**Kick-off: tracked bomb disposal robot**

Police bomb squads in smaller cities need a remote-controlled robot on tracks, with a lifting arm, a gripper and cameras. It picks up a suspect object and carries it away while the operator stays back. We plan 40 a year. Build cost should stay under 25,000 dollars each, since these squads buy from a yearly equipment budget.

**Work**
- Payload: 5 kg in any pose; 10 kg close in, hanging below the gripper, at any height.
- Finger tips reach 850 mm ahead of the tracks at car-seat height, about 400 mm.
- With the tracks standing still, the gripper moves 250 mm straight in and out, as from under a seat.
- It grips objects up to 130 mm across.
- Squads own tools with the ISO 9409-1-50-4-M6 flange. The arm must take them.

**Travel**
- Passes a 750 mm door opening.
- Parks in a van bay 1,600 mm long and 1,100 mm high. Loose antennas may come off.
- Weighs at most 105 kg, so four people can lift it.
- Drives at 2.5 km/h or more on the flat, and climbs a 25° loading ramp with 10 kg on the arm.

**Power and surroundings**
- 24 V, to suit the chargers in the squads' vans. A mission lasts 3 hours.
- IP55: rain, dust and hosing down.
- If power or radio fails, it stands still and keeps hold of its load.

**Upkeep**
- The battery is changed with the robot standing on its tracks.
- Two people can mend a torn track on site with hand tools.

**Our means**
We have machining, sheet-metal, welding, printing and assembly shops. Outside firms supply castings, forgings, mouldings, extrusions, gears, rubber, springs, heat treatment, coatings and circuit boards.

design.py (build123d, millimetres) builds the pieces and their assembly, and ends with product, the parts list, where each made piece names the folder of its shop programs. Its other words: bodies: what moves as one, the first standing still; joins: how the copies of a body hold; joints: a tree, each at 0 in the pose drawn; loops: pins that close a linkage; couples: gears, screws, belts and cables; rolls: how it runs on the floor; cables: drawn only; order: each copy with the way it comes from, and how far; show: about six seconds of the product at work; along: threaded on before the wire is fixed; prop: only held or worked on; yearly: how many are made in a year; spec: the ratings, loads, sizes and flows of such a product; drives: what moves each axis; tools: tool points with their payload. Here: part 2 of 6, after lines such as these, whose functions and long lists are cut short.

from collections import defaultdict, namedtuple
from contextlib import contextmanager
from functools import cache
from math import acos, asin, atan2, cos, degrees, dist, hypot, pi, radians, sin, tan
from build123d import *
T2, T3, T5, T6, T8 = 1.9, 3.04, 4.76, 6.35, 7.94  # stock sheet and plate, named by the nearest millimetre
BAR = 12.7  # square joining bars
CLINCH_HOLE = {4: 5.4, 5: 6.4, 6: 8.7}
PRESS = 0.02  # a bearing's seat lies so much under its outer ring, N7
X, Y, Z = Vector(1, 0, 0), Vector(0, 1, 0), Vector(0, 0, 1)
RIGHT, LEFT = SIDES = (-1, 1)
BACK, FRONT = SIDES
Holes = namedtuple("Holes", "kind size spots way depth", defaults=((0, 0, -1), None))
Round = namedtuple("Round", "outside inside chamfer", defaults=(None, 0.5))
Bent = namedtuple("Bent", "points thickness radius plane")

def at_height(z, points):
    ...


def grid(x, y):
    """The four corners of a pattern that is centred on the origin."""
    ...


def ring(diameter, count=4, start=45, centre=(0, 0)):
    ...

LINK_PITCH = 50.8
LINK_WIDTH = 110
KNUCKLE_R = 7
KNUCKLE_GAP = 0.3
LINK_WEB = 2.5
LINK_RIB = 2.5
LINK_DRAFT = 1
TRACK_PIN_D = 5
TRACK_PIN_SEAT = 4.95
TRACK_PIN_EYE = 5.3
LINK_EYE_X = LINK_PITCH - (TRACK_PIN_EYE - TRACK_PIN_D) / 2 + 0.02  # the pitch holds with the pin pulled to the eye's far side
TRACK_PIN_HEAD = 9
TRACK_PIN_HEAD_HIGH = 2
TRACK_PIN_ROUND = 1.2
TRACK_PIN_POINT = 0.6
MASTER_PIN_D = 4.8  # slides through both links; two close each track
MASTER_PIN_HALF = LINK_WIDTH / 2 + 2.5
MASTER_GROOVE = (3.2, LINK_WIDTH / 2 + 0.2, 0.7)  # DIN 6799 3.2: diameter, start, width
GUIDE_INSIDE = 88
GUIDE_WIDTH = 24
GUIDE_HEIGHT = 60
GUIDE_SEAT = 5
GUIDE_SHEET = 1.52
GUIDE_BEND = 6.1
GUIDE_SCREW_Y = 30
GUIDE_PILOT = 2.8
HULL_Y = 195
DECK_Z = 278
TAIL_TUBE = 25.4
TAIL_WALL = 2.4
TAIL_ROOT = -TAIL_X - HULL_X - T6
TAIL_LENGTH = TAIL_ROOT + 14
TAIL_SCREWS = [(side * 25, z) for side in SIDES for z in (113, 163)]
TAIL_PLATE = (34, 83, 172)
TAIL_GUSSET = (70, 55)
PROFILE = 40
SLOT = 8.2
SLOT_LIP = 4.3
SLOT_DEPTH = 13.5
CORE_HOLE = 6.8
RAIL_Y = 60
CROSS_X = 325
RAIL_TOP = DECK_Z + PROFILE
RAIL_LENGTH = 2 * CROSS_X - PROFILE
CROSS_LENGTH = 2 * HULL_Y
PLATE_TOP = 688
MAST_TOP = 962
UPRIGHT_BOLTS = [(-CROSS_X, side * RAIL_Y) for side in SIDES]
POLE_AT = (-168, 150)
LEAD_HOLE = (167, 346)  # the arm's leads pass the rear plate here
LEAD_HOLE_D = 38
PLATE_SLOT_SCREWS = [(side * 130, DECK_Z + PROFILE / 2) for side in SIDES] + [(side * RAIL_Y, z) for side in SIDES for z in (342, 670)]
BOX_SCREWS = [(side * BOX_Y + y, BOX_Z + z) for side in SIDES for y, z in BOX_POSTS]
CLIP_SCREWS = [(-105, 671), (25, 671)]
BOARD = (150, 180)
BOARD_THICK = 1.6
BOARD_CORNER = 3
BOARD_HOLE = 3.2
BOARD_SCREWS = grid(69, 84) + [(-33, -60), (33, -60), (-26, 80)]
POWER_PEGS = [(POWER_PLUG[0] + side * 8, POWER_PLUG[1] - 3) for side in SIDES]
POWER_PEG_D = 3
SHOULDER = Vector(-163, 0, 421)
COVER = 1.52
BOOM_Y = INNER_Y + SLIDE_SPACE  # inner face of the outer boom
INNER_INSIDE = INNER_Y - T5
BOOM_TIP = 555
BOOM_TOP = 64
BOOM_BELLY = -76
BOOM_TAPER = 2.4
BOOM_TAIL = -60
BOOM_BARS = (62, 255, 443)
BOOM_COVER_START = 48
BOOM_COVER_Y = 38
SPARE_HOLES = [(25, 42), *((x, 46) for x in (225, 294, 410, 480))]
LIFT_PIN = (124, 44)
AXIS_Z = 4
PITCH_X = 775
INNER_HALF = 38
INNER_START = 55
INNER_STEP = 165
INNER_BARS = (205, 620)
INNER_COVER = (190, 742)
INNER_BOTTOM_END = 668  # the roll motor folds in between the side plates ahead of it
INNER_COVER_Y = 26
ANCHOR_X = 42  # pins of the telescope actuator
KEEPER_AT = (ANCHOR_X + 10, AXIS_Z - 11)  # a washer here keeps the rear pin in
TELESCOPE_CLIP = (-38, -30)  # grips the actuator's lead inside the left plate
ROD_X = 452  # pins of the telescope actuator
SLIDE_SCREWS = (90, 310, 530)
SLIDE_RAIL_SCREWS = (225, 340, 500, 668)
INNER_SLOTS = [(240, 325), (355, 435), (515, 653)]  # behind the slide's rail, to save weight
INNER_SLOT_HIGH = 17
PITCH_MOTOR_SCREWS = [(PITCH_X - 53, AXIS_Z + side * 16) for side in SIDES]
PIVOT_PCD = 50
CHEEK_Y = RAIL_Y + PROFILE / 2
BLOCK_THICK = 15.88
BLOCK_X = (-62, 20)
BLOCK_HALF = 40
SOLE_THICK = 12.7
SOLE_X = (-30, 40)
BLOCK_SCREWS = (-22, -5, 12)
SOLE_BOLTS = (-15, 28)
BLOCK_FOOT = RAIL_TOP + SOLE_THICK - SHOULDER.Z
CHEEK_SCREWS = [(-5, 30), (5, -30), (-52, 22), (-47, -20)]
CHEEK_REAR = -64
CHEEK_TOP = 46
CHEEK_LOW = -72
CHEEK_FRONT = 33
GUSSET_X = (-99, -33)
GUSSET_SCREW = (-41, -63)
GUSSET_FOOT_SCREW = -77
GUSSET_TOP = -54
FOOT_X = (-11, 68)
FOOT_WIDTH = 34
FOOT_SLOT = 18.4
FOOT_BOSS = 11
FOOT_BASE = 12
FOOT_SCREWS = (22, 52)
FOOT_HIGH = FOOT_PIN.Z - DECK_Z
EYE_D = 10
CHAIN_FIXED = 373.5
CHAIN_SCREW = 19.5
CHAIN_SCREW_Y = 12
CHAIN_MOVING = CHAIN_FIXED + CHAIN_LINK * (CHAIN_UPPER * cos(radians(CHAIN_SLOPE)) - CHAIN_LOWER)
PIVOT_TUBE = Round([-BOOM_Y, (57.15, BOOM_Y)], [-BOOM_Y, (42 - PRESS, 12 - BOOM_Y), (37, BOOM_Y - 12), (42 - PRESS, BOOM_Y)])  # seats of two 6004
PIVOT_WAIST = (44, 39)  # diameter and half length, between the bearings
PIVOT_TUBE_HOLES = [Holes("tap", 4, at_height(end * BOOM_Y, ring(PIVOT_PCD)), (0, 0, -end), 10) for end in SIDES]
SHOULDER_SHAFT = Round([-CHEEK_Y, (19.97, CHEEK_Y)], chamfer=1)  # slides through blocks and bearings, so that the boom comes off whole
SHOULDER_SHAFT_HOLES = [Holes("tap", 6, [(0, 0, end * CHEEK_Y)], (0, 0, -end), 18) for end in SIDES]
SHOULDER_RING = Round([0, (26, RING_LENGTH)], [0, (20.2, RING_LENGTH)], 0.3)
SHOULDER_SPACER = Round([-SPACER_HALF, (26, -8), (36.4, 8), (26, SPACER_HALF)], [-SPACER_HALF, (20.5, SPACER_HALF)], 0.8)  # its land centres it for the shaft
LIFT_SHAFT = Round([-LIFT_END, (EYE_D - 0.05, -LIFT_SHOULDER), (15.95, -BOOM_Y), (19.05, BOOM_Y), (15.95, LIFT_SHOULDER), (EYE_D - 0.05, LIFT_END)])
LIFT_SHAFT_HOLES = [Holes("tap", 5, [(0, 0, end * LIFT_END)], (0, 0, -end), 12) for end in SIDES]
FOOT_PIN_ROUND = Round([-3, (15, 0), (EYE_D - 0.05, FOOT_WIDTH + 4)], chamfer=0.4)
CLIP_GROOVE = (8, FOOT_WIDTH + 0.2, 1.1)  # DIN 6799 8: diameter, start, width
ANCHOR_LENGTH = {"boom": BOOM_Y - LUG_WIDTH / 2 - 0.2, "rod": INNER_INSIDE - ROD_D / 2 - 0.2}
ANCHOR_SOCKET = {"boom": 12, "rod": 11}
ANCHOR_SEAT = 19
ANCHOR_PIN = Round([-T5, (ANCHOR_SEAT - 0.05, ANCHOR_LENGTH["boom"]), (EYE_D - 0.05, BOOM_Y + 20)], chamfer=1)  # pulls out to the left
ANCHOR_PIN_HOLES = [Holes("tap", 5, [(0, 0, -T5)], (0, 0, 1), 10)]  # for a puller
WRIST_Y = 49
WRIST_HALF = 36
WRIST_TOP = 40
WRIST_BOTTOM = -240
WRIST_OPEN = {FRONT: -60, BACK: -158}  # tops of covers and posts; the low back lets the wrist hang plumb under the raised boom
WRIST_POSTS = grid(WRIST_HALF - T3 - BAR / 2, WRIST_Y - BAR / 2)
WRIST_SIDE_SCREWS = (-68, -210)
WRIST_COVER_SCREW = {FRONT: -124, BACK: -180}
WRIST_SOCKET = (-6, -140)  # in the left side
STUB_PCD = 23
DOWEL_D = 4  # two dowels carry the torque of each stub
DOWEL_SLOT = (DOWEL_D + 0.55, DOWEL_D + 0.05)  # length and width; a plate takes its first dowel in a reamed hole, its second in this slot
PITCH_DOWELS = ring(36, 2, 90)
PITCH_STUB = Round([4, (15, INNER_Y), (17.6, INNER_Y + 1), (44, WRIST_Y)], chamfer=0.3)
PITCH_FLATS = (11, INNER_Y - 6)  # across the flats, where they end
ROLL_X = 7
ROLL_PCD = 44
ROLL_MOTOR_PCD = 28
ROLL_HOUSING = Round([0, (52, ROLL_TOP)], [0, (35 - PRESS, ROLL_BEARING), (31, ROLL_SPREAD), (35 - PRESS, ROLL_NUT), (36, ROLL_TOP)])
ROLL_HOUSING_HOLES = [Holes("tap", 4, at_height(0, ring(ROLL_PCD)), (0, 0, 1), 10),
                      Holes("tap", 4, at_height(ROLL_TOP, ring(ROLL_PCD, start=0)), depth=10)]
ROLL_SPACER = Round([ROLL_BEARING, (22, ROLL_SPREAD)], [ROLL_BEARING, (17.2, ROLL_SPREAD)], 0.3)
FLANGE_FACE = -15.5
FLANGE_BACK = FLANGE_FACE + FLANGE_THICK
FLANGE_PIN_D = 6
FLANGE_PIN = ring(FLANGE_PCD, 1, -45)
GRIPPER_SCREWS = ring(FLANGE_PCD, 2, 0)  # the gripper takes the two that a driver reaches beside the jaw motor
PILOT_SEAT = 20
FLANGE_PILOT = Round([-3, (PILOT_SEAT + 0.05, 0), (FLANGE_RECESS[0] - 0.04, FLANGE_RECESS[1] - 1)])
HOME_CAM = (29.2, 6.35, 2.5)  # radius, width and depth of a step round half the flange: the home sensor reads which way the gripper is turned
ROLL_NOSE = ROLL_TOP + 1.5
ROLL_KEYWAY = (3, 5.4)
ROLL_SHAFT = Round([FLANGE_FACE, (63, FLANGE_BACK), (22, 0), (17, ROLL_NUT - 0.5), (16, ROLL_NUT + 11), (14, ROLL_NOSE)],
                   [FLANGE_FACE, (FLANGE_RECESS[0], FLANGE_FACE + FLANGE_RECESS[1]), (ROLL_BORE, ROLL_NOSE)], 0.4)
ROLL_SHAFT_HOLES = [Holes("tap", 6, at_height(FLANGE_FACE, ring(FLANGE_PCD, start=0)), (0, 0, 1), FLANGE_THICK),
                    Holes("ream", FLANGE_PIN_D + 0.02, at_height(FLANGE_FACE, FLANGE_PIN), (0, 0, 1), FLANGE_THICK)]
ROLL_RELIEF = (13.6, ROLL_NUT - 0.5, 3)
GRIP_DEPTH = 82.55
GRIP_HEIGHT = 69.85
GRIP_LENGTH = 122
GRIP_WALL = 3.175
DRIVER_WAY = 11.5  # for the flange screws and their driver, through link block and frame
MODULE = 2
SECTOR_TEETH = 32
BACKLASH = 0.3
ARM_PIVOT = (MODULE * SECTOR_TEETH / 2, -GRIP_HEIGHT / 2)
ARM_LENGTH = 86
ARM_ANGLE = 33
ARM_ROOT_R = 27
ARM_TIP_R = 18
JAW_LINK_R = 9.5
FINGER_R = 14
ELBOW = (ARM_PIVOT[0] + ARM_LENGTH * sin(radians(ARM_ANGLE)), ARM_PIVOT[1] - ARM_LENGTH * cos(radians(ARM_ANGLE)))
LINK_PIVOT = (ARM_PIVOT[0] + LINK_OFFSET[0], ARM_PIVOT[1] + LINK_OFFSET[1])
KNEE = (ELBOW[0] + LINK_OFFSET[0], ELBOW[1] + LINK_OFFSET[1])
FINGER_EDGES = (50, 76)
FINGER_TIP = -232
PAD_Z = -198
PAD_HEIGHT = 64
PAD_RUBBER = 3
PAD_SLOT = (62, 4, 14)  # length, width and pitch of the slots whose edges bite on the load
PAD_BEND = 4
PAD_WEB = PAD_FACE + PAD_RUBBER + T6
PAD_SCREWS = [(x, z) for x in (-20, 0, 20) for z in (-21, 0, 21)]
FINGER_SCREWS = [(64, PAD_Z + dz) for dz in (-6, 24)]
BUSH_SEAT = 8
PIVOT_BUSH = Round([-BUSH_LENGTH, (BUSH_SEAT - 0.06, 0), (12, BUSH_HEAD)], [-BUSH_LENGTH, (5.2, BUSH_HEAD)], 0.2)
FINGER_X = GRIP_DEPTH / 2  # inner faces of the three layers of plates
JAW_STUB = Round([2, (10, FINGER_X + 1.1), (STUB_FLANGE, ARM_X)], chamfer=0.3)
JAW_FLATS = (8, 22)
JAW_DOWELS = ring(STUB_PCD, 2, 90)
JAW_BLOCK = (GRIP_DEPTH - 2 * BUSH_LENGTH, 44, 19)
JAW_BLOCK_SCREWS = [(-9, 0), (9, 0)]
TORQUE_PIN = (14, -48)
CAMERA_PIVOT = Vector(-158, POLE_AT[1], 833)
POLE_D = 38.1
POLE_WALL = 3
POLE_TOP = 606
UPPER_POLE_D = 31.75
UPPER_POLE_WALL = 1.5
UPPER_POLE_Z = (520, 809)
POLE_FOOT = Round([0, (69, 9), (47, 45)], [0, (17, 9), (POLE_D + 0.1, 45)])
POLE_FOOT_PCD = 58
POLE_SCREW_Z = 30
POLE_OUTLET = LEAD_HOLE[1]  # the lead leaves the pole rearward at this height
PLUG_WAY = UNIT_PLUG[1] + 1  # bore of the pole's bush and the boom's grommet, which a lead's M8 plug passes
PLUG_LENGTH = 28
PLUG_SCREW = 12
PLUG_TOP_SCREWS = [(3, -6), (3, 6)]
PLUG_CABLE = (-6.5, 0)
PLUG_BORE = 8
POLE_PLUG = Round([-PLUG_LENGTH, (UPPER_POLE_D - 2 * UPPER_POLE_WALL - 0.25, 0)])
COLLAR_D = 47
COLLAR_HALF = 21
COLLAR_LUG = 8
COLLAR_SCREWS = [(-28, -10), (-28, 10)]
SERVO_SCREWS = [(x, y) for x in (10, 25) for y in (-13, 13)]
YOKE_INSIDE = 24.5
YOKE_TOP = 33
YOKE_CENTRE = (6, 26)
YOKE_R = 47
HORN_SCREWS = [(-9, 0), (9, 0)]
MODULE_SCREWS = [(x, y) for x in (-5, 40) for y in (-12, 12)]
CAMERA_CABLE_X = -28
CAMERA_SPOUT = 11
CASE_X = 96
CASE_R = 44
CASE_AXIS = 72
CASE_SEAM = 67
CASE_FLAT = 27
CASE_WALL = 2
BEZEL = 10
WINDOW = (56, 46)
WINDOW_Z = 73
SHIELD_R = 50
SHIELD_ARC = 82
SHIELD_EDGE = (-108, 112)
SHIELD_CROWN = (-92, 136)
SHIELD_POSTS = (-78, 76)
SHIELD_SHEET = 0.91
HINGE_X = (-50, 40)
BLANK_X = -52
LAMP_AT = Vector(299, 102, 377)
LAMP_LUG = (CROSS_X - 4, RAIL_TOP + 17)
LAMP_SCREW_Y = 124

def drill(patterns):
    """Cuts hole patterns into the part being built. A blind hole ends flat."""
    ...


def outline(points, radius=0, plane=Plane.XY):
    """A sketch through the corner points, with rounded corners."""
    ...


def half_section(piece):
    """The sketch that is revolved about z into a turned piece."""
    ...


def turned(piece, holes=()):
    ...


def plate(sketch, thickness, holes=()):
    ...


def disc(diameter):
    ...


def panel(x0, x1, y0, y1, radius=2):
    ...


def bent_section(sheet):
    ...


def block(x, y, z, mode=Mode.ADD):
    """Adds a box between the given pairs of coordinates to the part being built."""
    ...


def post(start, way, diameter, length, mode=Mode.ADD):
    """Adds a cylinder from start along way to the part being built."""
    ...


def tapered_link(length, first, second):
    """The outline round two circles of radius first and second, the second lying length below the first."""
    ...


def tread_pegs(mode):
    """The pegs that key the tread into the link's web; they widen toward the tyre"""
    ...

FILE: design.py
@cache
def make_track_link():
    """The pins lie at x = 0 and x = LINK_PITCH; +z faces the ground. Three knuckles grip the pin, two turn on the next."""
    half, finger, root, middle = LINK_WIDTH / 2, LINK_WIDTH / 5, KNUCKLE_R + 0.6, LINK_PITCH / 2
    inner, outer = finger / 2, 3 * finger / 2

    def plan(reach, inset, radius=0):
        """The link from above, inset all round; its knuckles reach so far past the pins."""
        near, far, first, second, gap = -reach, LINK_PITCH + reach, root + inset, LINK_PITCH - root - inset, KNUCKLE_GAP / 2 + inset
        edge = [(near, inner - gap), (first, inner - gap), (first, outer + gap), (near, outer + gap), (near, half - inset), (second, half - inset),
                (second, outer - gap), (far, outer - gap), (far, inner + gap), (second, inner + gap)]
        return outline([(x, -y) for x, y in edge] + edge[::-1], radius)

    with BuildPart() as link:
        for way in (Z, -Z):
            extrude(plan(KNUCKLE_R + 1, 0), KNUCKLE_R + 1, dir=way, taper=LINK_DRAFT)
        with BuildSketch(Plane.XZ):
            with Locations((middle, 0)):
                SlotCenterToCenter(LINK_PITCH, 2 * KNUCKLE_R)
        extrude(amount=LINK_WIDTH, both=True, mode=Mode.INTERSECT)
        with BuildSketch(Plane.XY.offset(-KNUCKLE_R)):  # cored from the tyre's side
            add(plan(-TRACK_PIN_D / 2 - LINK_RIB, LINK_RIB, 1))
        extrude(amount=2 * KNUCKLE_R - LINK_WEB, taper=LINK_DRAFT, mode=Mode.SUBTRACT)
        with BuildSketch(Plane.XY.offset(KNUCKLE_R - LINK_WEB)):  # ribs and bosses that carry the guide
            with Locations(*[(middle, side * GUIDE_SCREW_Y) for side in SIDES]):
                Rectangle(LINK_PITCH - 2 * root - LINK_RIB, 2)
                Circle(4)
        extrude(amount=LINK_WEB - KNUCKLE_R - GUIDE_SEAT, taper=LINK_DRAFT)
        tread_pegs(Mode.SUBTRACT)
        drill([Holes("plain", GUIDE_PILOT, [(middle, side * GUIDE_SCREW_Y, -GUIDE_SEAT) for side in SIDES], Z, 9.5)])
        drill([Holes("plain", d, [(x, half, 0)], -Y, LINK_WIDTH) for x, d in ((0, TRACK_PIN_SEAT), (LINK_EYE_X, TRACK_PIN_EYE))])
    return link.part


@cache
def make_track_pin():
    with BuildPart() as pin:
        post((0, 0, 0), Z, TRACK_PIN_HEAD, TRACK_PIN_HEAD_HIGH)
        fillet(pin.edges().sort_by(Axis.Z)[-1], TRACK_PIN_ROUND)
        post((0, 0, 0), -Z, TRACK_PIN_D, LINK_WIDTH + 1)
        chamfer(pin.edges().sort_by(Axis.Z)[0], TRACK_PIN_POINT)
    return pin.part


@cache
def make_master_pin():
    groove, start, width = MASTER_GROOVE
    with BuildPart() as pin:
        revolve(half_section(Round([-MASTER_PIN_HALF, (MASTER_PIN_D, MASTER_PIN_HALF)])), Axis.Z)
        for end in SIDES:
            near, far = end * start, end * (start + width)
            revolve(outline([(groove / 2, near), (MASTER_PIN_D, near), (MASTER_PIN_D, far), (groove / 2, far)], plane=Plane.XZ), Axis.Z,
                    mode=Mode.SUBTRACT)
    return pin.part


GUIDE_HALF = GUIDE_INSIDE / 2 + GUIDE_SHEET
GUIDE = Bent([(-GUIDE_HALF, GUIDE_HEIGHT), (-GUIDE_HALF, 0), (GUIDE_HALF, 0), (GUIDE_HALF, GUIDE_HEIGHT)], GUIDE_SHEET, GUIDE_BEND, Plane.YZ)


@cache
def make_track_guide():
    """A U with round-ended tabs that reach down both sidewalls; +z points to the axle."""
    with BuildPart() as guide:
        extrude(bent_section(GUIDE), GUIDE_WIDTH / 2, both=True)
        with BuildSketch(Plane.XZ):
            SlotOverall(2 * GUIDE_HEIGHT, GUIDE_WIDTH, rotation=90)
        extrude(amount=GUIDE_HALF, both=True, mode=Mode.INTERSECT)
        drill([Holes("plain", 3.9, [(0, side * GUIDE_SCREW_Y, GUIDE_SHEET) for side in SIDES])])
    return guide.part


# ================================================================ deck frame, rear plate and tail
@cache
def profile_section():
    half, core = PROFILE / 2, PROFILE / 2 - SLOT_DEPTH
    flank = [(SLOT / 2, half + 1), (SLOT / 2, half - SLOT_LIP), (6.2, half - SLOT_LIP), (6.2, half - 1.7), (10, half - 1.7), (10, 11.5),
             (core - 1.5, core)]
    with BuildSketch() as section:
        RectangleRounded(PROFILE, PROFILE, 3)
        with PolarLocations(0, 4):
            add(outline(flank + [(-x, y) for x, y in flank[::-1]], 0.5), mode=Mode.SUBTRACT)
        with Locations(*grid(15, 15)):
            RectangleRounded(6.8, 6.8, 1.4, mode=Mode.SUBTRACT)
        Circle(CORE_HOLE / 2, mode=Mode.SUBTRACT)
    return section.sketch


def rail_holes(places):
    """Bolts pass from under the deck through the rail's slots and core"""
    return [Holes("clear", 8, [(0, PROFILE / 2, z) for z in places], (0, -1, 0), PROFILE)]


DECK_RAIL_HOLES = rail_holes([RAIL_LENGTH / 2 + SHOULDER.X + x for x in SOLE_BOLTS])
REAR_RAIL_HOLES = rail_holes([HULL_Y + y for _, y in UPRIGHT_BOLTS])
UPRIGHT_HOLES = [Holes("tap", 8, [(0, 0, 0)], (0, 0, 1), 18)]


@cache
def make_deck_rail():
    return plate(profile_section(), RAIL_LENGTH, DECK_RAIL_HOLES)


@cache
def make_front_rail():
    return plate(profile_section(), CROSS_LENGTH)


@cache
def make_rear_rail():
    return plate(profile_section(), CROSS_LENGTH, REAR_RAIL_HOLES)


@cache
def make_upright():
    return plate(profile_section(), PLATE_TOP - RAIL_TOP, UPRIGHT_HOLES)


MAST_HOLES = [*UPRIGHT_HOLES, Holes("tap", 8, [(0, 0, MAST_TOP - RAIL_TOP)], depth=18)]


@cache
def make_mast():
    return plate(profile_section(), MAST_TOP - RAIL_TOP, MAST_HOLES)


MAST_CAP_HOLES = [Holes("sunk", 8, [(0, 0, T8)])]


@cache
def make_mast_cap():
    return plate(panel(-21, 21, -21, 21, 3), T8, MAST_CAP_HOLES)


REAR_PLATE_HOLES = [Holes("clear", 6, at_height(T2, PLATE_SLOT_SCREWS)), Holes("clear", 5, at_height(T2, BOX_SCREWS + CLIP_SCREWS)),
                    Holes("plain", LEAD_HOLE_D, [(side * LEAD_HOLE[0], LEAD_HOLE[1], T2) for side in SIDES])]


@cache
def make_rear_plate():
    return plate(panel(-HULL_Y, HULL_Y, DECK_Z + 2, PLATE_TOP, 8), T2, REAR_PLATE_HOLES)


TAIL_HOLES = [Holes("plain", 8.2, [(0, TAIL_TUBE / 2, 0)], (0, -1, 0), TAIL_TUBE)]


@cache
def make_tail_arm():
    """The origin lies on the rollers' axle."""
    with BuildPart() as arm:
        with BuildSketch(Plane.YZ.offset(TAIL_ROOT)):
            RectangleRounded(TAIL_TUBE, TAIL_TUBE, 3)
            RectangleRounded(TAIL_TUBE - 2 * TAIL_WALL, TAIL_TUBE - 2 * TAIL_WALL, 3 - TAIL_WALL, mode=Mode.SUBTRACT)
        extrude(amount=-TAIL_LENGTH)
        drill(TAIL_HOLES)
    return arm.part


@cache
def make_tail_plate():
    half, low, top = TAIL_PLATE
    return plate(panel(-half, half, low, top, 6), T6, [Holes("clear", 6, at_height(T6, TAIL_SCREWS))])


@cache
def make_tail_gusset():
    length, high = TAIL_GUSSET
    return plate(outline([(0, 0), (0, high), (-5, high), (-length, 5), (-length, 0)]), T5)


LAMP_BRACKET = Bent([(0, 24), (0, 0), (32, 0)], T2, 2, Plane.YZ)


@cache
def make_lamp_bracket():
    """The origin lies on the front rail, under the face that the lamp is clamped to."""
    with BuildPart() as bracket:
        extrude(bent_section(LAMP_BRACKET), 14, both=True)
        drill([Holes("clear", 6, [(0, LAMP_SCREW_Y - LAMP_AT.Y, T2)]),
               Holes("clear", 6, [(LAMP_LUG[0] - CROSS_X, 0, LAMP_LUG[1] - RAIL_TOP)], Y, T2)])
    return bracket.part


# ================================================================ shoulder
CHEEK_HOLES = [Holes("clear", 6, at_height(T6, [(0, 0), *CHEEK_SCREWS])), Holes("tap", 5, at_height(T6, [GUSSET_SCREW]))]


@cache
def make_shoulder_cheek():
    with BuildPart() as cheek:
        with BuildSketch() as sketch:
            with BuildLine():
                Polyline((14, CHEEK_TOP), (CHEEK_REAR, CHEEK_TOP), (CHEEK_REAR, CHEEK_LOW + 14), (CHEEK_REAR + 14, CHEEK_LOW), (10, CHEEK_LOW))
                ThreePointArc((10, CHEEK_LOW), (CHEEK_FRONT, -8), (14, CHEEK_TOP))
            make_face()
            fillet(sketch.vertices(), 4)
        extrude(amount=T6, dir=Z)
        drill(CHEEK_HOLES)
    return cheek.part


SHOULDER_BLOCK_HOLES = [Holes("ream", 20, [(0, 0, BLOCK_THICK)]), Holes("tap", 6, at_height(BLOCK_THICK, CHEEK_SCREWS))]


BLOCK_FOOT_HOLES = [Holes("tap", 6, [(x, BLOCK_FOOT, BLOCK_THICK / 2) for x in BLOCK_SCREWS], (0, 1, 0), 17)]


def block_outline(foot):
    rear, front = BLOCK_X
    with BuildSketch() as sketch:
        add(outline([(rear, BLOCK_HALF), (rear, -30), (SOLE_X[0], BLOCK_FOOT + 28), (SOLE_X[0], foot), (front, foot), (front, BLOCK_HALF)]))
        fillet(sketch.vertices().filter_by(lambda corner: corner.Y > foot + 1), 8)
        with Locations((-31, 3)):  # saves weight
            Circle(13, mode=Mode.SUBTRACT)
    return sketch.sketch


@cache
def make_shoulder_block():
    return plate(block_outline(BLOCK_FOOT), BLOCK_THICK, SHOULDER_BLOCK_HOLES + BLOCK_FOOT_HOLES)


def sole_holes(side):
    """The origin lies on the rail's top, under the shoulder; the block is screwed on from below."""
    y = side * (CHEEK_Y - BLOCK_THICK / 2 - RAIL_Y)
    return [Holes("tap", 8, [(x, 0, SOLE_THICK) for x in SOLE_BOLTS]), Holes("sunk", 6, [(x, y, 0) for x in BLOCK_SCREWS], (0, 0, 1))]


def shoulder_sole(side):
    return plate(panel(*SOLE_X, -PROFILE / 2, PROFILE / 2, 3), SOLE_THICK, sole_holes(side))


@cache
def make_right_sole():
    return shoulder_sole(RIGHT)


@cache
def make_left_sole():
    return shoulder_sole(LEFT)


@cache
def make_shoulder_spacer():
    return turned(SHOULDER_SPACER)


GUSSET_BACK, SHOULDER_HIGH = CHEEK_Y + T6 + T2, SHOULDER.Z - RAIL_TOP
GUSSET = Bent([(RAIL_Y - 12, 0), (GUSSET_BACK, 0), (GUSSET_BACK, SHOULDER_HIGH + GUSSET_TOP)], T2, 2, Plane.YZ.offset(GUSSET_X[0]))

def gusset(side):
    """Braces a cheek to the top of its rail; the origin lies on the rail's top, under the shoulder."""
    top = SHOULDER_HIGH + GUSSET_TOP
    with BuildPart() as part:
        extrude(bent_section(GUSSET), GUSSET_X[1] - GUSSET_X[0], dir=X)
        extrude(outline([(GUSSET_X[0], 9), (GUSSET_X[1] - 12, top), (GUSSET_X[0], top)], plane=Plane.XZ), GUSSET_BACK, both=True, mode=Mode.SUBTRACT)
        drill([Holes("clear", 6, [(GUSSET_FOOT_SCREW, RAIL_Y, T2)]),
               Holes("clear", 5, [(GUSSET_SCREW[0], GUSSET_BACK, SHOULDER_HIGH + GUSSET_SCREW[1])], -Y, T2)])
        if side == RIGHT:
            mirror(about=Plane.XZ, mode=Mode.REPLACE)
    return part.part


@cache
def make_right_gusset():
    return gusset(RIGHT)


@cache
def make_left_gusset():
    return gusset(LEFT)


@cache
def make_shoulder_shaft():
    return turned(SHOULDER_SHAFT, SHOULDER_SHAFT_HOLES)


@cache
def make_shoulder_ring():
    return turned(SHOULDER_RING)


@cache
def make_pivot_tube():
    waist, half = PIVOT_WAIST
    with BuildPart() as part:
        revolve(half_section(PIVOT_TUBE), Axis.Z)
        revolve(outline([(waist / 2, -half), (waist, -half), (waist, half), (waist / 2, half)], plane=Plane.XZ), Axis.Z, mode=Mode.SUBTRACT)
        drill(PIVOT_TUBE_HOLES)
    return part.part


@cache
def make_lift_shaft():
    return turned(LIFT_SHAFT, LIFT_SHAFT_HOLES)


FOOT_HOLES = [Holes("ream", EYE_D, [(0, -FOOT_WIDTH / 2, FOOT_HIGH)], (0, 1, 0), FOOT_WIDTH),
              Holes("tap", 6, [(x, 0, 0) for x in FOOT_SCREWS], (0, 0, 1), FOOT_BASE)]


def foot_outline():
    lean = radians(64)
    shoulder = (FOOT_BOSS * cos(lean), FOOT_HIGH + FOOT_BOSS * sin(lean))
    with BuildSketch(Plane.XZ) as sketch:
        with BuildLine():
            Polyline((FOOT_X[0], FOOT_HIGH), (FOOT_X[0], 0), (FOOT_X[1], 0),
                     (FOOT_X[1], shoulder[1] - (FOOT_X[1] - shoulder[0]) / tan(lean)), shoulder)
            RadiusArc(shoulder, (FOOT_X[0], FOOT_HIGH), -FOOT_BOSS)
        make_face()
    return sketch.sketch


@cache
def make_actuator_foot():
    with BuildPart() as foot:
        extrude(foot_outline(), FOOT_WIDTH / 2, both=True)
        block(FOOT_X, (-FOOT_SLOT / 2, FOOT_SLOT / 2), (FOOT_BASE, FOOT_HIGH + FOOT_BOSS), Mode.SUBTRACT)
        drill(FOOT_HOLES)
    return foot.part


def grooved_pin(piece, clip_groove):
    groove, start, width = clip_groove
    with BuildPart() as pin:
        revolve(half_section(piece), Axis.Z)
        revolve(outline([(groove / 2, start), (EYE_D, start), (EYE_D, start + width), (groove / 2, start + width)], plane=Plane.XZ), Axis.Z,
                mode=Mode.SUBTRACT)
    return pin.part


@cache
def make_foot_pin():
    return grooved_pin(FOOT_PIN_ROUND, CLIP_GROOVE)


# ================================================================ outer and inner boom
def belly_line(x, inset=0):
    """The height of the outer boom's sloping lower edge at x, or of a line inset above it."""
    return BOOM_BELLY + x * tan(radians(BOOM_TAPER)) + inset / cos(radians(BOOM_TAPER))


BAR_INSET = COVER + BAR / 2
TOP_BARS = [(x, BOOM_TOP - BAR_INSET) for x in BOOM_BARS]
LOW_BARS = [(x, belly_line(x, BAR_INSET)) for x in BOOM_BARS]
INNER_BAR_SPOTS = [(x, AXIS_Z + side * (INNER_HALF - BAR_INSET)) for x in INNER_BARS for side in SIDES]


def outer_face(side):
    """The z of a side plate's outer face, and the way into it."""
    return (T5, (0, 0, -1)) if side == RIGHT else (0, (0, 0, 1))


def boom_side_holes(side):
    z, way = outer_face(side)
    anchor = [(ANCHOR_X, AXIS_Z, z)]
    anchor_seat = {RIGHT: [Holes("sunk", 5, anchor, way)],
                   LEFT: [Holes("ream", ANCHOR_SEAT, anchor, way), Holes("tap", 5, at_height(z, [KEEPER_AT, TELESCOPE_CLIP]), way)]}
    return [
        Holes("plain", 36, [(0, 0, z)], way), Holes("plain", 6, at_height(z, SPARE_HOLES), way),
        Holes("clear", 5, at_height(z, TOP_BARS + LOW_BARS), way), Holes("ream", 16, at_height(z, [LIFT_PIN]), way),
        Holes("sunk", 4, at_height(z, ring(PIVOT_PCD)), way), Holes("sunk", 5, [(x, AXIS_Z, z) for x in SLIDE_SCREWS], way), *anchor_seat[side],
    ]


def boom_side(side):
    corners = [(BOOM_TIP, BOOM_TOP), (BOOM_COVER_START, BOOM_TOP), (BOOM_TAIL, BOOM_TOP - 8), (BOOM_TAIL, -45), (-30, belly_line(-30)),
               (BOOM_TIP, belly_line(BOOM_TIP))]
    return plate(outline(corners, 3), T5, boom_side_holes(side))


@cache
def make_right_boom_side():
    return boom_side(RIGHT)


@cache
def make_left_boom_side():
    return boom_side(LEFT)


def bar_holes(half, cover_y):
    return [*(Holes("tap", 5, [(0, end * half, 0)], (0, -end, 0), 10) for end in SIDES),
            Holes("tap", 4, [(0, side * cover_y, BAR / 2) for side in SIDES], depth=BAR)]


def cross_bar(half, holes):
    with BuildPart() as bar:
        Box(BAR, 2 * half, BAR)
        drill(holes)
    return bar.part


BOOM_BAR_HOLES, INNER_BAR_HOLES = bar_holes(BOOM_Y, BOOM_COVER_Y - 2), bar_holes(INNER_INSIDE, INNER_COVER_Y - 8)
BOOM_COVER_SCREWS = [(x, side * (BOOM_COVER_Y - 2)) for x in BOOM_BARS for side in SIDES]
INNER_COVER_SCREWS = [(x, side * (INNER_COVER_Y - 8)) for x in INNER_BARS for side in SIDES]
LOW_COVER_SCREWS = [(x / cos(radians(BOOM_TAPER)), y) for x, y in BOOM_COVER_SCREWS]
CHAIN_SCREWS = {end: [(x, side * CHAIN_SCREW_Y) for side in SIDES]
                for end, x in (("fixed", CHAIN_FIXED + CHAIN_SCREW), ("moving", CHAIN_MOVING - CHAIN_SCREW))}
PITCH_CABLE = (564, 0)
PITCH_SOCKET = -166  # on the end of the pitch motor
PITCH_COVER = (16, 32, 3, 14)  # over its limit switches: width, length, height over the head and angle above the boom


@cache
def make_boom_bar():
    return cross_bar(BOOM_Y, BOOM_BAR_HOLES)


@cache
def make_inner_bar():
    return cross_bar(INNER_INSIDE, INNER_BAR_HOLES)


BOOM_TOP_HOLES = [Holes("clear", 4, at_height(COVER, BOOM_COVER_SCREWS)), Holes("plain", CLINCH_HOLE[4], at_height(COVER, CHAIN_SCREWS["fixed"]))]


@cache
def make_boom_top():
    return plate(panel(BOOM_COVER_START, BOOM_TIP - 4, 0.2 - BOOM_Y, BOOM_Y - 0.2, 1), COVER, BOOM_TOP_HOLES)


@cache
def make_boom_bottom():
    return plate(panel(BOOM_COVER_START, BOOM_TIP - 4, 0.2 - BOOM_Y, BOOM_Y - 0.2, 1), COVER, [Holes("clear", 4, at_height(COVER, LOW_COVER_SCREWS))])


def inner_side_holes(side):
    z, way = outer_face(side)
    return [
        Holes("ream", 24.02, [(PITCH_X, AXIS_Z, z)], way),  # seat of a thin 6802, which a press would pinch: it is bonded in
        Holes("clear", 5, at_height(z, INNER_BAR_SPOTS + PITCH_MOTOR_SCREWS), way),
        Holes("tap", 4, [(x, AXIS_Z, z) for x in SLIDE_RAIL_SCREWS], way), Holes("sunk", 5, [(ROD_X, AXIS_Z, z)], way),
    ]


def inner_side(side):
    top, low, neck = AXIS_Z + INNER_HALF, AXIS_Z - INNER_HALF, 22
    with BuildPart() as part:
        with BuildSketch():
            with BuildLine():
                Polyline((PITCH_X, top), (INNER_STEP + 16, top), (INNER_STEP, AXIS_Z + neck), (INNER_START, AXIS_Z + neck),
                         (INNER_START, AXIS_Z - neck), (INNER_STEP, AXIS_Z - neck), (INNER_STEP + 16, low), (PITCH_X, low))
                ThreePointArc((PITCH_X, low), (PITCH_X + INNER_HALF, AXIS_Z), (PITCH_X, top))
            make_face()
            for start, end in INNER_SLOTS:
                with Locations(((start + end) / 2, AXIS_Z)):
                    SlotOverall(end - start, INNER_SLOT_HIGH, mode=Mode.SUBTRACT)
        extrude(amount=T5, dir=Z)
        drill(inner_side_holes(side))
    return part.part


@cache
def make_right_inner_side():
    return inner_side(RIGHT)


@cache
def make_left_inner_side():
    return inner_side(LEFT)


INNER_TOP_HOLES = [Holes("clear", 4, at_height(COVER, INNER_COVER_SCREWS)), Holes("plain", CLINCH_HOLE[4], at_height(COVER, CHAIN_SCREWS["moving"])),
                   Holes("plain", PLUG_WAY + 4, at_height(COVER, [PITCH_CABLE]))]


@cache
def make_inner_top():
    return plate(panel(*INNER_COVER, 0.2 - INNER_INSIDE, INNER_INSIDE - 0.2, 1), COVER, INNER_TOP_HOLES)


@cache
def make_inner_bottom():
    return plate(panel(INNER_COVER[0], INNER_BOTTOM_END, 0.2 - INNER_INSIDE, INNER_INSIDE - 0.2, 1), COVER,
                 [Holes("clear", 4, at_height(COVER, INNER_COVER_SCREWS))])


def anchor_round(end):
    return Round([0, (19.05, ANCHOR_LENGTH[end])])


def anchor_holes(end):
    """An anchor holds one end of a pin of the telescope actuator; z runs from the side plate inward."""
    return [Holes("tap", 5, [(0, 0, 0)], (0, 0, 1), 10), Holes("ream", EYE_D, [(0, 0, ANCHOR_LENGTH[end])], depth=ANCHOR_SOCKET[end])]


@cache
def make_boom_anchor():
    return turned(anchor_round("boom"), anchor_holes("boom"))


@cache
def make_anchor_pin():
    return turned(ANCHOR_PIN, ANCHOR_PIN_HOLES)


@cache
def make_rod_anchor():
    return turned(anchor_round("rod"), anchor_holes("rod"))


# ================================================================ wrist
def stub_holes(piece, start, dowels):
    face, thick = piece.outside[-1][1], piece.outside[-1][1] - piece.outside[-2][1]
    return [Holes("tap", 4, at_height(face, ring(STUB_PCD, start=start)), depth=thick),
            Holes("ream", DOWEL_D - PRESS, at_height(face, dowels), depth=thick)]


PITCH_STUB_HOLES, JAW_STUB_HOLES = stub_holes(PITCH_STUB, 0, PITCH_DOWELS), stub_holes(JAW_STUB, 45, JAW_DOWELS)


def stub(piece, flats, holes):
    """A flanged stub whose two flats enter the hollow output of a gearmotor."""
    across, end = flats
    with BuildPart() as part:
        revolve(half_section(piece), Axis.Z)
        for side in SIDES:
            block((side * across / 2, side * across), (-across, across), (0, end), Mode.SUBTRACT)
        drill(holes)
    return part.part


@cache
def make_pitch_stub():
    return stub(PITCH_STUB, PITCH_FLATS, PITCH_STUB_HOLES)


def dowel_slot(dowel):
    """Points at the stub's axis: its flanks carry the torque, and its ends stay clear of the dowel."""
    x, y = dowel
    with BuildSketch() as slot:
        with Locations(dowel):
            SlotOverall(*DOWEL_SLOT, rotation=degrees(atan2(y, x)))
    return slot.sketch


POST_SCREWS = {end: [z for z in WRIST_SIDE_SCREWS if z < WRIST_OPEN[end]] for end in SIDES}
WRIST_PLATE_SCREWS = [(end * WRIST_POSTS[-1][0], z) for end in SIDES for z in POST_SCREWS[end]]
WRIST_CLIP = (-WRIST_POSTS[-1][0], WRIST_SIDE_SCREWS[0])  # this screw holds the clip of the jaw motor's lead


def wrist_side_holes(side):
    own = Holes("tap", 5, at_height(T3, [WRIST_CLIP])) if side == RIGHT else Holes("plain", 12.3, at_height(T3, [WRIST_SOCKET]))
    return [Holes("clear", 4, at_height(T3, ring(STUB_PCD, start=0))), Holes("ream", DOWEL_D + 0.02, at_height(T3, PITCH_DOWELS[:1])),
            Holes("clear", 5, at_height(T3, WRIST_PLATE_SCREWS)), own]


def wrist_side(side):
    corner = 16
    corners = [(-WRIST_HALF, WRIST_BOTTOM), (WRIST_HALF, WRIST_BOTTOM), (WRIST_HALF, WRIST_TOP - corner - 8), (WRIST_HALF - corner, WRIST_TOP),
               (corner - WRIST_HALF, WRIST_TOP), (-WRIST_HALF, WRIST_TOP - corner - 8)]
    with BuildPart() as part:
        extrude(outline(corners, 2), T3, dir=Z)
        drill(wrist_side_holes(side))
        extrude(dowel_slot(PITCH_DOWELS[1]), T3, dir=Z, mode=Mode.SUBTRACT)
    return part.part


@cache
def make_wrist_side():
    return wrist_side(RIGHT)


@cache
def make_left_wrist_side():
    return wrist_side(LEFT)


def wrist_cover(end):
    screws = Holes("clear", 5, [(side * WRIST_POSTS[-1][1], WRIST_COVER_SCREW[end], T3) for side in SIDES])
    return plate(panel(0.2 - WRIST_Y, WRIST_Y - 0.2, WRIST_BOTTOM + 0.2, WRIST_OPEN[end], 1), T3, [screws])


@cache
def make_wrist_front():
    return wrist_cover(FRONT)


@cache
def make_wrist_back():
    return wrist_cover(BACK)


def wrist_post_holes(end):
    return [Holes("tap", 5, [(0, BAR / 2, z - WRIST_BOTTOM) for z in POST_SCREWS[end]], (0, -1, 0), BAR),
            Holes("tap", 5, [(BAR / 2, 0, WRIST_COVER_SCREW[end] - WRIST_BOTTOM)], (-1, 0, 0), BAR), Holes("tap", 5, [(0, 0, 0)], (0, 0, 1), 10)]


def wrist_post(end):
    with BuildPart() as bar:
        Box(BAR, BAR, WRIST_OPEN[end] - WRIST_BOTTOM, align=(Align.CENTER, Align.CENTER, Align.MIN))
        drill(wrist_post_holes(end))
    return bar.part


@cache
def make_wrist_post():
    return wrist_post(FRONT)


@cache
def make_short_wrist_post():
    return wrist_post(BACK)


HOME_SENSOR = (ROLL_X - HOME_CAM[0], 0)
SENSOR_D, SENSOR_LENGTH = 4, 25
WRIST_FLOOR_HOLES = [Holes("plain", 30, [(ROLL_X, 0, T5)]), Holes("clear", 5, at_height(T5, WRIST_POSTS)),
                     Holes("sunk", 4, at_height(0, ring(ROLL_PCD, centre=(ROLL_X, 0))), (0, 0, 1)),
                     Holes("plain", SENSOR_D + 0.1, at_height(T5, [HOME_SENSOR])),
                     Holes("plain", 6, [(0, side * (WRIST_Y - 7), T5) for side in SIDES])]  # drains


@cache
def make_wrist_floor():
    return plate(panel(-WRIST_HALF, WRIST_HALF, -WRIST_Y - T3, WRIST_Y + T3), T5, WRIST_FLOOR_HOLES)


@cache
def make_roll_housing():
    return turned(ROLL_HOUSING, ROLL_HOUSING_HOLES)


@cache
def make_roll_spacer():
    return turned(ROLL_SPACER)


HOME_CAM_START = degrees(HOME_CAM[1] / 2 / HOME_CAM[0])  # the middle of the step's round end


@cache
def make_roll_shaft():
    """Its flange takes the gripper; the motor's shaft and its DIN 6885 key enter the bore."""
    relief, start, width = ROLL_RELIEF
    key, key_top = ROLL_KEYWAY
    cam_r, cam_width, cam_depth = HOME_CAM
    with BuildPart() as shaft:
        revolve(half_section(ROLL_SHAFT), Axis.Z)
        revolve(outline([(relief / 2, start), (relief, start), (relief, start + width), (relief / 2, start + width)], plane=Plane.XZ), Axis.Z,
                mode=Mode.SUBTRACT)
        block((0, key_top), (-key / 2, key / 2), (FLANGE_FACE, ROLL_NOSE), Mode.SUBTRACT)
        with BuildSketch(Plane.XY.offset(FLANGE_BACK)):
            with BuildLine(mode=Mode.PRIVATE) as path:
                CenterArc((0, 0), cam_r, HOME_CAM_START, 180 - 2 * HOME_CAM_START)
            SlotArc(path.edge(), cam_width)
            with Locations(*[(end * ((path.edge() @ 0).X + cam_width / 2), cam_width / 2) for end in SIDES]):  # where the cutter runs out
                Rectangle(cam_width, cam_width)
        extrude(amount=-cam_depth, mode=Mode.SUBTRACT)
        drill(ROLL_SHAFT_HOLES)
    return shaft.part


ROLL_PLATE_HOLES = [Holes("ream", 18, [(0, 0, T5)]), Holes("clear", 4, at_height(T5, ring(ROLL_PCD, start=0))),
                    Holes("sunk", 3, at_height(0, ring(ROLL_MOTOR_PCD)), (0, 0, 1))]


@cache
def make_roll_motor_plate():
    return plate(disc(ROLL_HOUSING.outside[1][0]), T5, ROLL_PLATE_HOLES)


# ================================================================ gripper
GRIP_FRAME_HOLES = [
    Holes("clear", 6, at_height(0, GRIPPER_SCREWS), depth=GRIP_WALL), Holes("ream", PILOT_SEAT, [(0, 0, 0)], depth=GRIP_WALL),
    Holes("ream", FLANGE_PIN_D - PRESS, at_height(0, FLANGE_PIN), depth=GRIP_WALL),
    Holes("plain", DRIVER_WAY, at_height(-GRIP_HEIGHT, GRIPPER_SCREWS), (0, 0, 1), GRIP_WALL),
    Holes("clear", 5, at_height(-GRIP_HEIGHT, JAW_BLOCK_SCREWS), (0, 0, 1), GRIP_WALL),
    Holes("ream", EYE_D, [(FINGER_X, *TORQUE_PIN)], (-1, 0, 0), GRIP_DEPTH),
    Holes("ream", 12, [(FINGER_X, -ARM_PIVOT[0], ARM_PIVOT[1])], (-1, 0, 0), GRIP_DEPTH),
    *(Holes("plain", 5.1, [(end * FINGER_X, *ARM_PIVOT)], (-end, 0, 0), GRIP_WALL) for end in SIDES),
]


@cache
def make_gripper_frame():
    with BuildPart() as frame:
        with BuildSketch(Plane.XZ):
            with Locations((0, -GRIP_HEIGHT / 2)):
                RectangleRounded(GRIP_DEPTH, GRIP_HEIGHT, GRIP_WALL + 0.5)
                RectangleRounded(GRIP_DEPTH - 2 * GRIP_WALL, GRIP_HEIGHT - 2 * GRIP_WALL, 0.5, mode=Mode.SUBTRACT)
        extrude(amount=GRIP_LENGTH / 2, both=True)
        drill(GRIP_FRAME_HOLES)
    return frame.part


@cache
def make_flange_pilot():
    return turned(FLANGE_PILOT)


@cache
def make_jaw_stub():
    return stub(JAW_STUB, JAW_FLATS, JAW_STUB_HOLES)


def sector_tooth():
    """One involute tooth, pointing along x."""
    pitch_r = ARM_PIVOT[0]
    base_r = pitch_r * cos(radians(20))

    def flank(r):
        pressure = acos(base_r / r)
        half = (pi * MODULE - BACKLASH) / (4 * pitch_r) + tan(radians(20)) - radians(20) - tan(pressure) + pressure
        return r * cos(half), r * sin(half)

    upper = [flank(r) for r in (base_r + 0.1, pitch_r, pitch_r + MODULE)]
    lower = [(x, -y) for x, y in upper]
    with BuildSketch() as tooth:
        with BuildLine():
            ThreePointArc(*upper)
            Line(upper[-1], lower[-1])
            ThreePointArc(*lower)
            Polyline(lower[0], (ARM_ROOT_R - 2, lower[0][1]), (ARM_ROOT_R - 2, upper[0][1]), upper[0])
        make_face()
    return tooth.sketch


def jaw_arm(phase, holes):
    """Hangs along -y from its pivot; the sector on its -x side meshes with the other arm's. phase shifts the teeth by half a pitch."""
    step, count = 360 / SECTOR_TEETH, 11
    first = 180 - ARM_ANGLE - (6 + phase) * step
    root_r = ARM_PIVOT[0] - 1.25 * MODULE
    fan = [(0, 0), *((60 * cos(radians(a)), 60 * sin(radians(a)))
                     for a in (first - step / 2, first + count * step / 2, first + (count - 0.5) * step))]
    with BuildPart() as arm:
        with BuildSketch():
            Circle(root_r)
            add(outline(fan), mode=Mode.INTERSECT)
            add(tapered_link(ARM_LENGTH, ARM_ROOT_R, ARM_TIP_R))
            with PolarLocations(0, count, first, count * step):
                add(sector_tooth())
        extrude(amount=T5, dir=Z)
        drill(holes)
    return arm.part


DRIVE_ARM_DOWELS = ring(STUB_PCD, 2, 90 - ARM_ANGLE)
DRIVE_ARM_HOLES = [Holes("ream", BUSH_SEAT, [(0, -ARM_LENGTH, T5)]), Holes("clear", 4, at_height(T5, ring(STUB_PCD, start=45 - ARM_ANGLE))),
                   Holes("ream", DOWEL_D + 0.02, at_height(T5, DRIVE_ARM_DOWELS[:1]))]
IDLE_ARM_HOLES = [Holes("ream", BUSH_SEAT, [(0, 0, T5), (0, -ARM_LENGTH, T5)])]


@cache
def make_drive_arm():
    with BuildPart() as arm:
        add(jaw_arm(0, DRIVE_ARM_HOLES))
        extrude(dowel_slot(DRIVE_ARM_DOWELS[1]), T5, dir=Z, mode=Mode.SUBTRACT)
    return arm.part


@cache
def make_idle_arm():
    return jaw_arm(0.5, IDLE_ARM_HOLES)


@cache
def make_jaw_link():
    return plate(tapered_link(ARM_LENGTH, JAW_LINK_R, JAW_LINK_R), T5, IDLE_ARM_HOLES)


FINGER_HOLES = [Holes("tap", 5, at_height(T5, [ELBOW, KNEE])), Holes("clear", 5, at_height(T5, FINGER_SCREWS))]


@cache
def make_finger():
    inner, outer = FINGER_EDGES
    top = ELBOW[1] + FINGER_R
    corners = [(ELBOW[0] - 10, top), (ELBOW[0] + FINGER_R + 4, top), (ELBOW[0] + FINGER_R + 2, ELBOW[1] - 22), (outer, PAD_Z + PAD_HEIGHT / 2),
               (outer, FINGER_TIP + 20), (inner + 9, FINGER_TIP), (inner, FINGER_TIP), (inner, KNEE[1])]
    return plate(outline(corners, 5), T5, FINGER_HOLES)


PAD_CARRIER = Bent([(-FINGER_X, FINGER_EDGES[1]), (-FINGER_X, PAD_WEB), (FINGER_X, PAD_WEB), (FINGER_X, FINGER_EDGES[1])], T3, PAD_BEND,
                   Plane.XY.offset(PAD_Z))


@cache
def make_pad_carrier():
    """A channel between the two plates of a finger."""
    with BuildPart() as carrier:
        extrude(bent_section(PAD_CARRIER), PAD_HEIGHT / 2, both=True)
        drill([Holes("clear", 3, [(x, PAD_WEB, PAD_Z + z) for x, z in PAD_SCREWS], Y, T3),
               Holes("clear", 5, [(FINGER_X, y, z) for y, z in FINGER_SCREWS], -X, GRIP_DEPTH)])
    return carrier.part


PAD_PLATE_HOLES = [Holes("tap", 3, at_height(T6, PAD_SCREWS))]


def pad_outline():
    return panel(2 - FINGER_X, FINGER_X - 2, -PAD_HEIGHT / 2, PAD_HEIGHT / 2, 3)


@cache
def make_pad_plate():
    return plate(pad_outline(), T6, PAD_PLATE_HOLES)


@cache
def make_pad_rubber():
    length, width, pitch = PAD_SLOT
    with BuildSketch() as sketch:
        add(pad_outline())
        with GridLocations(0, pitch, 1, 4):
            SlotOverall(length, width, mode=Mode.SUBTRACT)
    return plate(sketch.sketch, PAD_RUBBER)


JAW_BLOCK_HOLES = [
    *(Holes("tap", 5, [(end * JAW_BLOCK[0] / 2, side * LINK_PIVOT[0], LINK_PIVOT[1] + GRIP_HEIGHT) for side in SIDES], (-end, 0, 0), 9)
      for end in SIDES),
    Holes("clear", 5, at_height(0, JAW_BLOCK_SCREWS)), Holes("plain", DRIVER_WAY, at_height(0, GRIPPER_SCREWS)),
]


@cache
def make_link_block():
    with BuildPart() as part:
        Box(*JAW_BLOCK, align=(Align.CENTER, Align.CENTER, Align.MAX))
        drill(JAW_BLOCK_HOLES)
    return part.part


@cache
def make_pivot_bush():
    return turned(PIVOT_BUSH)


@cache
def make_idler_spacer():
    return plate(disc(22), T5, [Holes("clear", 5, [(0, 0, T5)])])


# ================================================================ camera and its pole
POLE_FOOT_HOLES = [Holes("clear", 5, at_height(9, ring(POLE_FOOT_PCD, 3, 270)), depth=9),
                   *(Holes("clear", 3, [(end * 23.5, 0, POLE_SCREW_Z)], (-end, 0, 0), 6) for end in SIDES)]
LOWER_POLE_HOLES = [Holes("tap", 3, [(end * POLE_D / 2, 0, POLE_SCREW_Z - 9)], (-end, 0, 0), 5) for end in SIDES]
LOWER_POLE_HOLES += [Holes("plain", PLUG_WAY + 1, [(-POLE_D / 2, 0, POLE_OUTLET - DECK_Z - 9)], (1, 0, 0), 5)]
UPPER_POLE_HOLES = [Holes("clear", 5, [(0, -UPPER_POLE_D / 2, UPPER_POLE_Z[1] - UPPER_POLE_Z[0] - PLUG_SCREW)], (0, 1, 0), 5)]
POLE_PLUG_HOLES = [
    Holes("plain", PLUG_BORE, at_height(0, [PLUG_CABLE]), depth=PLUG_LENGTH), Holes("tap", 3, at_height(0, PLUG_TOP_SCREWS), depth=7),
    Holes("tap", 5, [(0, -POLE_PLUG.outside[1][0] / 2, -PLUG_SCREW)], (0, 1, 0), 11),
]


def tube(diameter, wall, length, holes):
    with BuildPart() as part:
        with BuildSketch():
            Circle(diameter / 2)
            Circle(diameter / 2 - wall, mode=Mode.SUBTRACT)
        extrude(amount=length)
        drill(holes)
    return part.part


@cache
def make_pole_foot():
    return turned(POLE_FOOT, POLE_FOOT_HOLES)


@cache
def make_lower_pole():
    return tube(POLE_D, POLE_WALL, POLE_TOP - DECK_Z - 9, LOWER_POLE_HOLES)


@cache
def make_upper_pole():
    return tube(UPPER_POLE_D, UPPER_POLE_WALL, UPPER_POLE_Z[1] - UPPER_POLE_Z[0], UPPER_POLE_HOLES)


@cache
def make_pole_plug():
    return turned(POLE_PLUG, POLE_PLUG_HOLES)


@cache
def make_pole_collar():
    """A slit collar: one screw draws it onto each tube."""
    with BuildPart() as collar:
        post((0, 0, -COLLAR_HALF), Z, COLLAR_D, COLLAR_HALF)
        post((0, 0, 0), Z, COLLAR_D - 4, COLLAR_HALF)
        chamfer([collar.edges().sort_by(Axis.Z)[k] for k in (0, -1)], 1)
        with BuildSketch(Plane.XZ):
            with Locations(*[(x + 6, z) for x, z in COLLAR_SCREWS]):
                SlotOverall(24, 13)
        extrude(amount=COLLAR_LUG, both=True)
        post((0, 0, 0), -Z, POLE_D, COLLAR_HALF, Mode.SUBTRACT)
        post((0, 0, 0), Z, UPPER_POLE_D, COLLAR_HALF, Mode.SUBTRACT)
        block((-COLLAR_D, 0), (-1, 1), (-COLLAR_HALF, COLLAR_HALF), Mode.SUBTRACT)
        drill([Holes("clear", 4, [(x, -COLLAR_LUG, z) for x, z in COLLAR_SCREWS], Y)])
    return collar.part


POLE_BEHIND = POLE_AT[0] - CAMERA_PIVOT.X
TILT_BASE_HOLES = [
    Holes("sunk", 3, [(POLE_BEHIND + x, y, T3) for x, y in PLUG_TOP_SCREWS]), Holes("clear", 3, at_height(T3, SERVO_SCREWS)),
    Holes("plain", PLUG_BORE + 1, [(POLE_BEHIND + PLUG_CABLE[0], 0, T3)]),
]


@cache
def make_tilt_base():
    return plate(panel(-34, 36, -22, 22, 4), T3, TILT_BASE_HOLES)


YOKE_HALF, YOKE_LOW = YOKE_INSIDE + T2, YOKE_CENTRE[1] - YOKE_R

YOKE = Bent([(YOKE_HALF, YOKE_LOW), (YOKE_HALF, YOKE_TOP), (-YOKE_HALF, YOKE_TOP), (-YOKE_HALF, YOKE_LOW)], T2, 2, Plane.YZ.offset(YOKE_CENTRE[0]))


@cache
def make_tilt_yoke():
    with BuildPart() as yoke:
        extrude(bent_section(YOKE), YOKE_R, both=True)
        with BuildSketch(Plane.XZ):
            with Locations(YOKE_CENTRE):
                Circle(YOKE_R)
                Rectangle(2 * YOKE_R, YOKE_R, align=(Align.CENTER, Align.MIN))
        extrude(amount=YOKE_HALF, both=True, mode=Mode.INTERSECT)
        drill([
            Holes("clear", 5, [(0, YOKE_HALF, 0)], -Y, 2 * YOKE_HALF), Holes("clear", 3, [(x, YOKE_HALF, z) for x, z in HORN_SCREWS], -Y, T2),
            Holes("clear", 4, at_height(YOKE_TOP, MODULE_SCREWS), depth=T2),
                Holes("plain", CAMERA_SPOUT + 0.6, [(CAMERA_CABLE_X, 0, YOKE_TOP)], depth=T2),
        ])
    return yoke.part


def case_section(inset, x):
    """The camera housing's section at x: an arch over a tub with chamfered bilges."""
    r, floor, flat, bilge = CASE_R - inset, YOKE_TOP + inset, CASE_FLAT - inset * 0.4, YOKE_TOP + 20 + inset * 0.4
    with BuildSketch(Plane.YZ.offset(x)) as sketch:
        with BuildLine():
            FilletPolyline((r, CASE_AXIS), (r, bilge), (flat + 4, floor), (-flat - 4, floor), (-r, bilge), (-r, CASE_AXIS), radius=10 - inset)
            ThreePointArc((-r, CASE_AXIS), (0, CASE_AXIS + r), (r, CASE_AXIS))
        make_face()
    return sketch.sketch


@cache
def case_shell():
    with BuildPart() as shell:
        extrude(case_section(0, -CASE_X), 2 * CASE_X, dir=X)
        fillet(shell.faces().filter_by(Axis.X).edges(), 2.5)
        extrude(case_section(CASE_WALL, CASE_WALL - CASE_X), 2 * CASE_X - 2 * CASE_WALL - 1, dir=X, mode=Mode.SUBTRACT)
    return shell.part


@cache
def make_camera_tub():  # the gasket in the seam is part of the bought housing
    with BuildPart() as tub:
        add(case_shell())
        block((-CASE_X, CASE_X - BEZEL), (-CASE_R, CASE_R), (CASE_SEAM, CASE_AXIS + CASE_R), Mode.SUBTRACT)
        for side in SIDES:  # the ledges under the seam
            block((-56, CASE_X - BEZEL), (side * (CASE_R - 1), side * (CASE_R + 2)), (CASE_SEAM - 3, CASE_SEAM))
        post((CAMERA_CABLE_X, 0, YOKE_TOP), -Z, CAMERA_SPOUT, 3)  # the sealed entry, which leads the cable through the yoke
        post((BLANK_X, -18, YOKE_TOP), -Z, 12, 6)  # the blanked second entry
        with BuildSketch(Plane.YZ.offset(CASE_X)):
            with Locations((0, WINDOW_Z)):
                RectangleRounded(*WINDOW, 6)
        extrude(amount=-2, mode=Mode.SUBTRACT)
        with BuildSketch(Plane.YZ.offset(CASE_X)):
            with Locations((0, WINDOW_Z)):
                RectangleRounded(WINDOW[0] - 10, WINDOW[1] - 10, 4)
        extrude(amount=-CASE_WALL - 2, mode=Mode.SUBTRACT)
        drill([
            Holes("clear", 4, at_height(YOKE_TOP, MODULE_SCREWS), Z, CASE_WALL),
            Holes("plain", CAMERA_SPOUT - 3, [(CAMERA_CABLE_X, 0, YOKE_TOP + CASE_WALL)], depth=CASE_WALL + 3),
        ])
    return tub.part


@cache
def make_camera_lid():
    with BuildPart() as lid:
        add(case_shell())
        block((-CASE_X, CASE_X - BEZEL), (-CASE_R, CASE_R), (CASE_SEAM, CASE_AXIS + CASE_R), Mode.INTERSECT)
        for x in SHIELD_POSTS:  # posts that keep the shield off the lid
            post((x, 0, CASE_AXIS + CASE_R - 1), Z, 10, SHIELD_R - CASE_R + 1)
        post((-CASE_X, 0, CASE_AXIS), X, 2 * SHIELD_R, 2 * CASE_X, Mode.INTERSECT)
        for x in HINGE_X:
            post((x, CASE_R + 1.5, CASE_SEAM + 2.5), X, 5, 24)
    return lid.part


@cache
def make_sun_shield():
    """A rolled sheet whose crown reaches further forward than its edges; the origin lies on its axis."""
    edge = SHIELD_R * cos(radians(SHIELD_ARC))
    reach = SHIELD_R + 5
    ends = [[(low + (high - low) * (z - edge) / (SHIELD_R - edge), z) for z in (edge, reach)] for low, high in zip(SHIELD_EDGE, SHIELD_CROWN)]
    with BuildPart() as mandrel:
        post((SHIELD_EDGE[0] - 10, 0, 0), X, 2 * SHIELD_R, SHIELD_CROWN[1] - SHIELD_EDGE[0] + 20)
        extrude(outline(ends[0] + ends[1][::-1], plane=Plane.XZ), reach, both=True, mode=Mode.INTERSECT)
    with BuildPart() as shield:
        thicken(mandrel.faces().filter_by(GeomType.CYLINDER), SHIELD_SHEET)
    return shield.part


@cache
def make_controller_board():
    return plate(panel(-BOARD[0] / 2, BOARD[0] / 2, -BOARD[1] / 2, BOARD[1] / 2, BOARD_CORNER), BOARD_THICK,
                 [Holes("plain", BOARD_HOLE, at_height(BOARD_THICK, BOARD_SCREWS)), Holes("plain", POWER_PEG_D, at_height(BOARD_THICK, POWER_PEGS))])


# ================================================================ standard fasteners and bearings
HEX_KEY = {3: 2, 4: 2.5, 5: 3, 6: 4, 8: 5}
BUTTON_HEAD = {3: (5.7, 1.65), 4: (7.6, 2.2), 5: (9.5, 2.75), 6: (10.5, 3.3), 8: (14, 4.4)}
CAP_HEAD = {4: (7, 3), 5: (8.5, 4), 6: (10, 5), 8: (13, 6)}  # diameter, key
NUT = {4: (7, 3.2, 5), 5: (8, 4.7, 6.2), 6: (10, 5.2, 7), 8: (13, 6.8, 9.2)}  # across flats, height of the hexagon, height in all
BEARINGS = {"6204": (20, 28.6, 47, 14), "6004": (20, 27, 42, 12), "6003": (17, 22.8, 35, 10), "6802": (15, 17.9, 24, 5)}


def revolved(points):
    revolve(outline(points, plane=Plane.XZ), Axis.Z)


def hexagon(across, z0, z1, mode=Mode.ADD):
    with BuildSketch(Plane.XY.offset(z0)) as sketch:
        RegularPolygon(across / 2, 6, major_radius=False)
    extrude(sketch.sketch, z1 - z0, dir=Z, mode=mode)


def shank(d, length):
    return [(0, -length), (0.39 * d, -length), (d / 2, 0.11 * d - length)]


@cache
def make_button_screw(d, length):
    across, high = BUTTON_HEAD[d]
    with BuildPart() as screw:
        with BuildSketch(Plane.XZ):
            with BuildLine():
                Polyline((0.21 * across, high), (0, high), *shank(d, length), (d / 2, 0), (across / 2, 0), (across / 2, 0.15 * high))
                RadiusArc((across / 2, 0.15 * high), (0.21 * across, high), -0.6 * across)
            make_face()
        revolve(axis=Axis.Z)
        hexagon(HEX_KEY[d], 0.4 * high, high, Mode.SUBTRACT)
    return screw.part
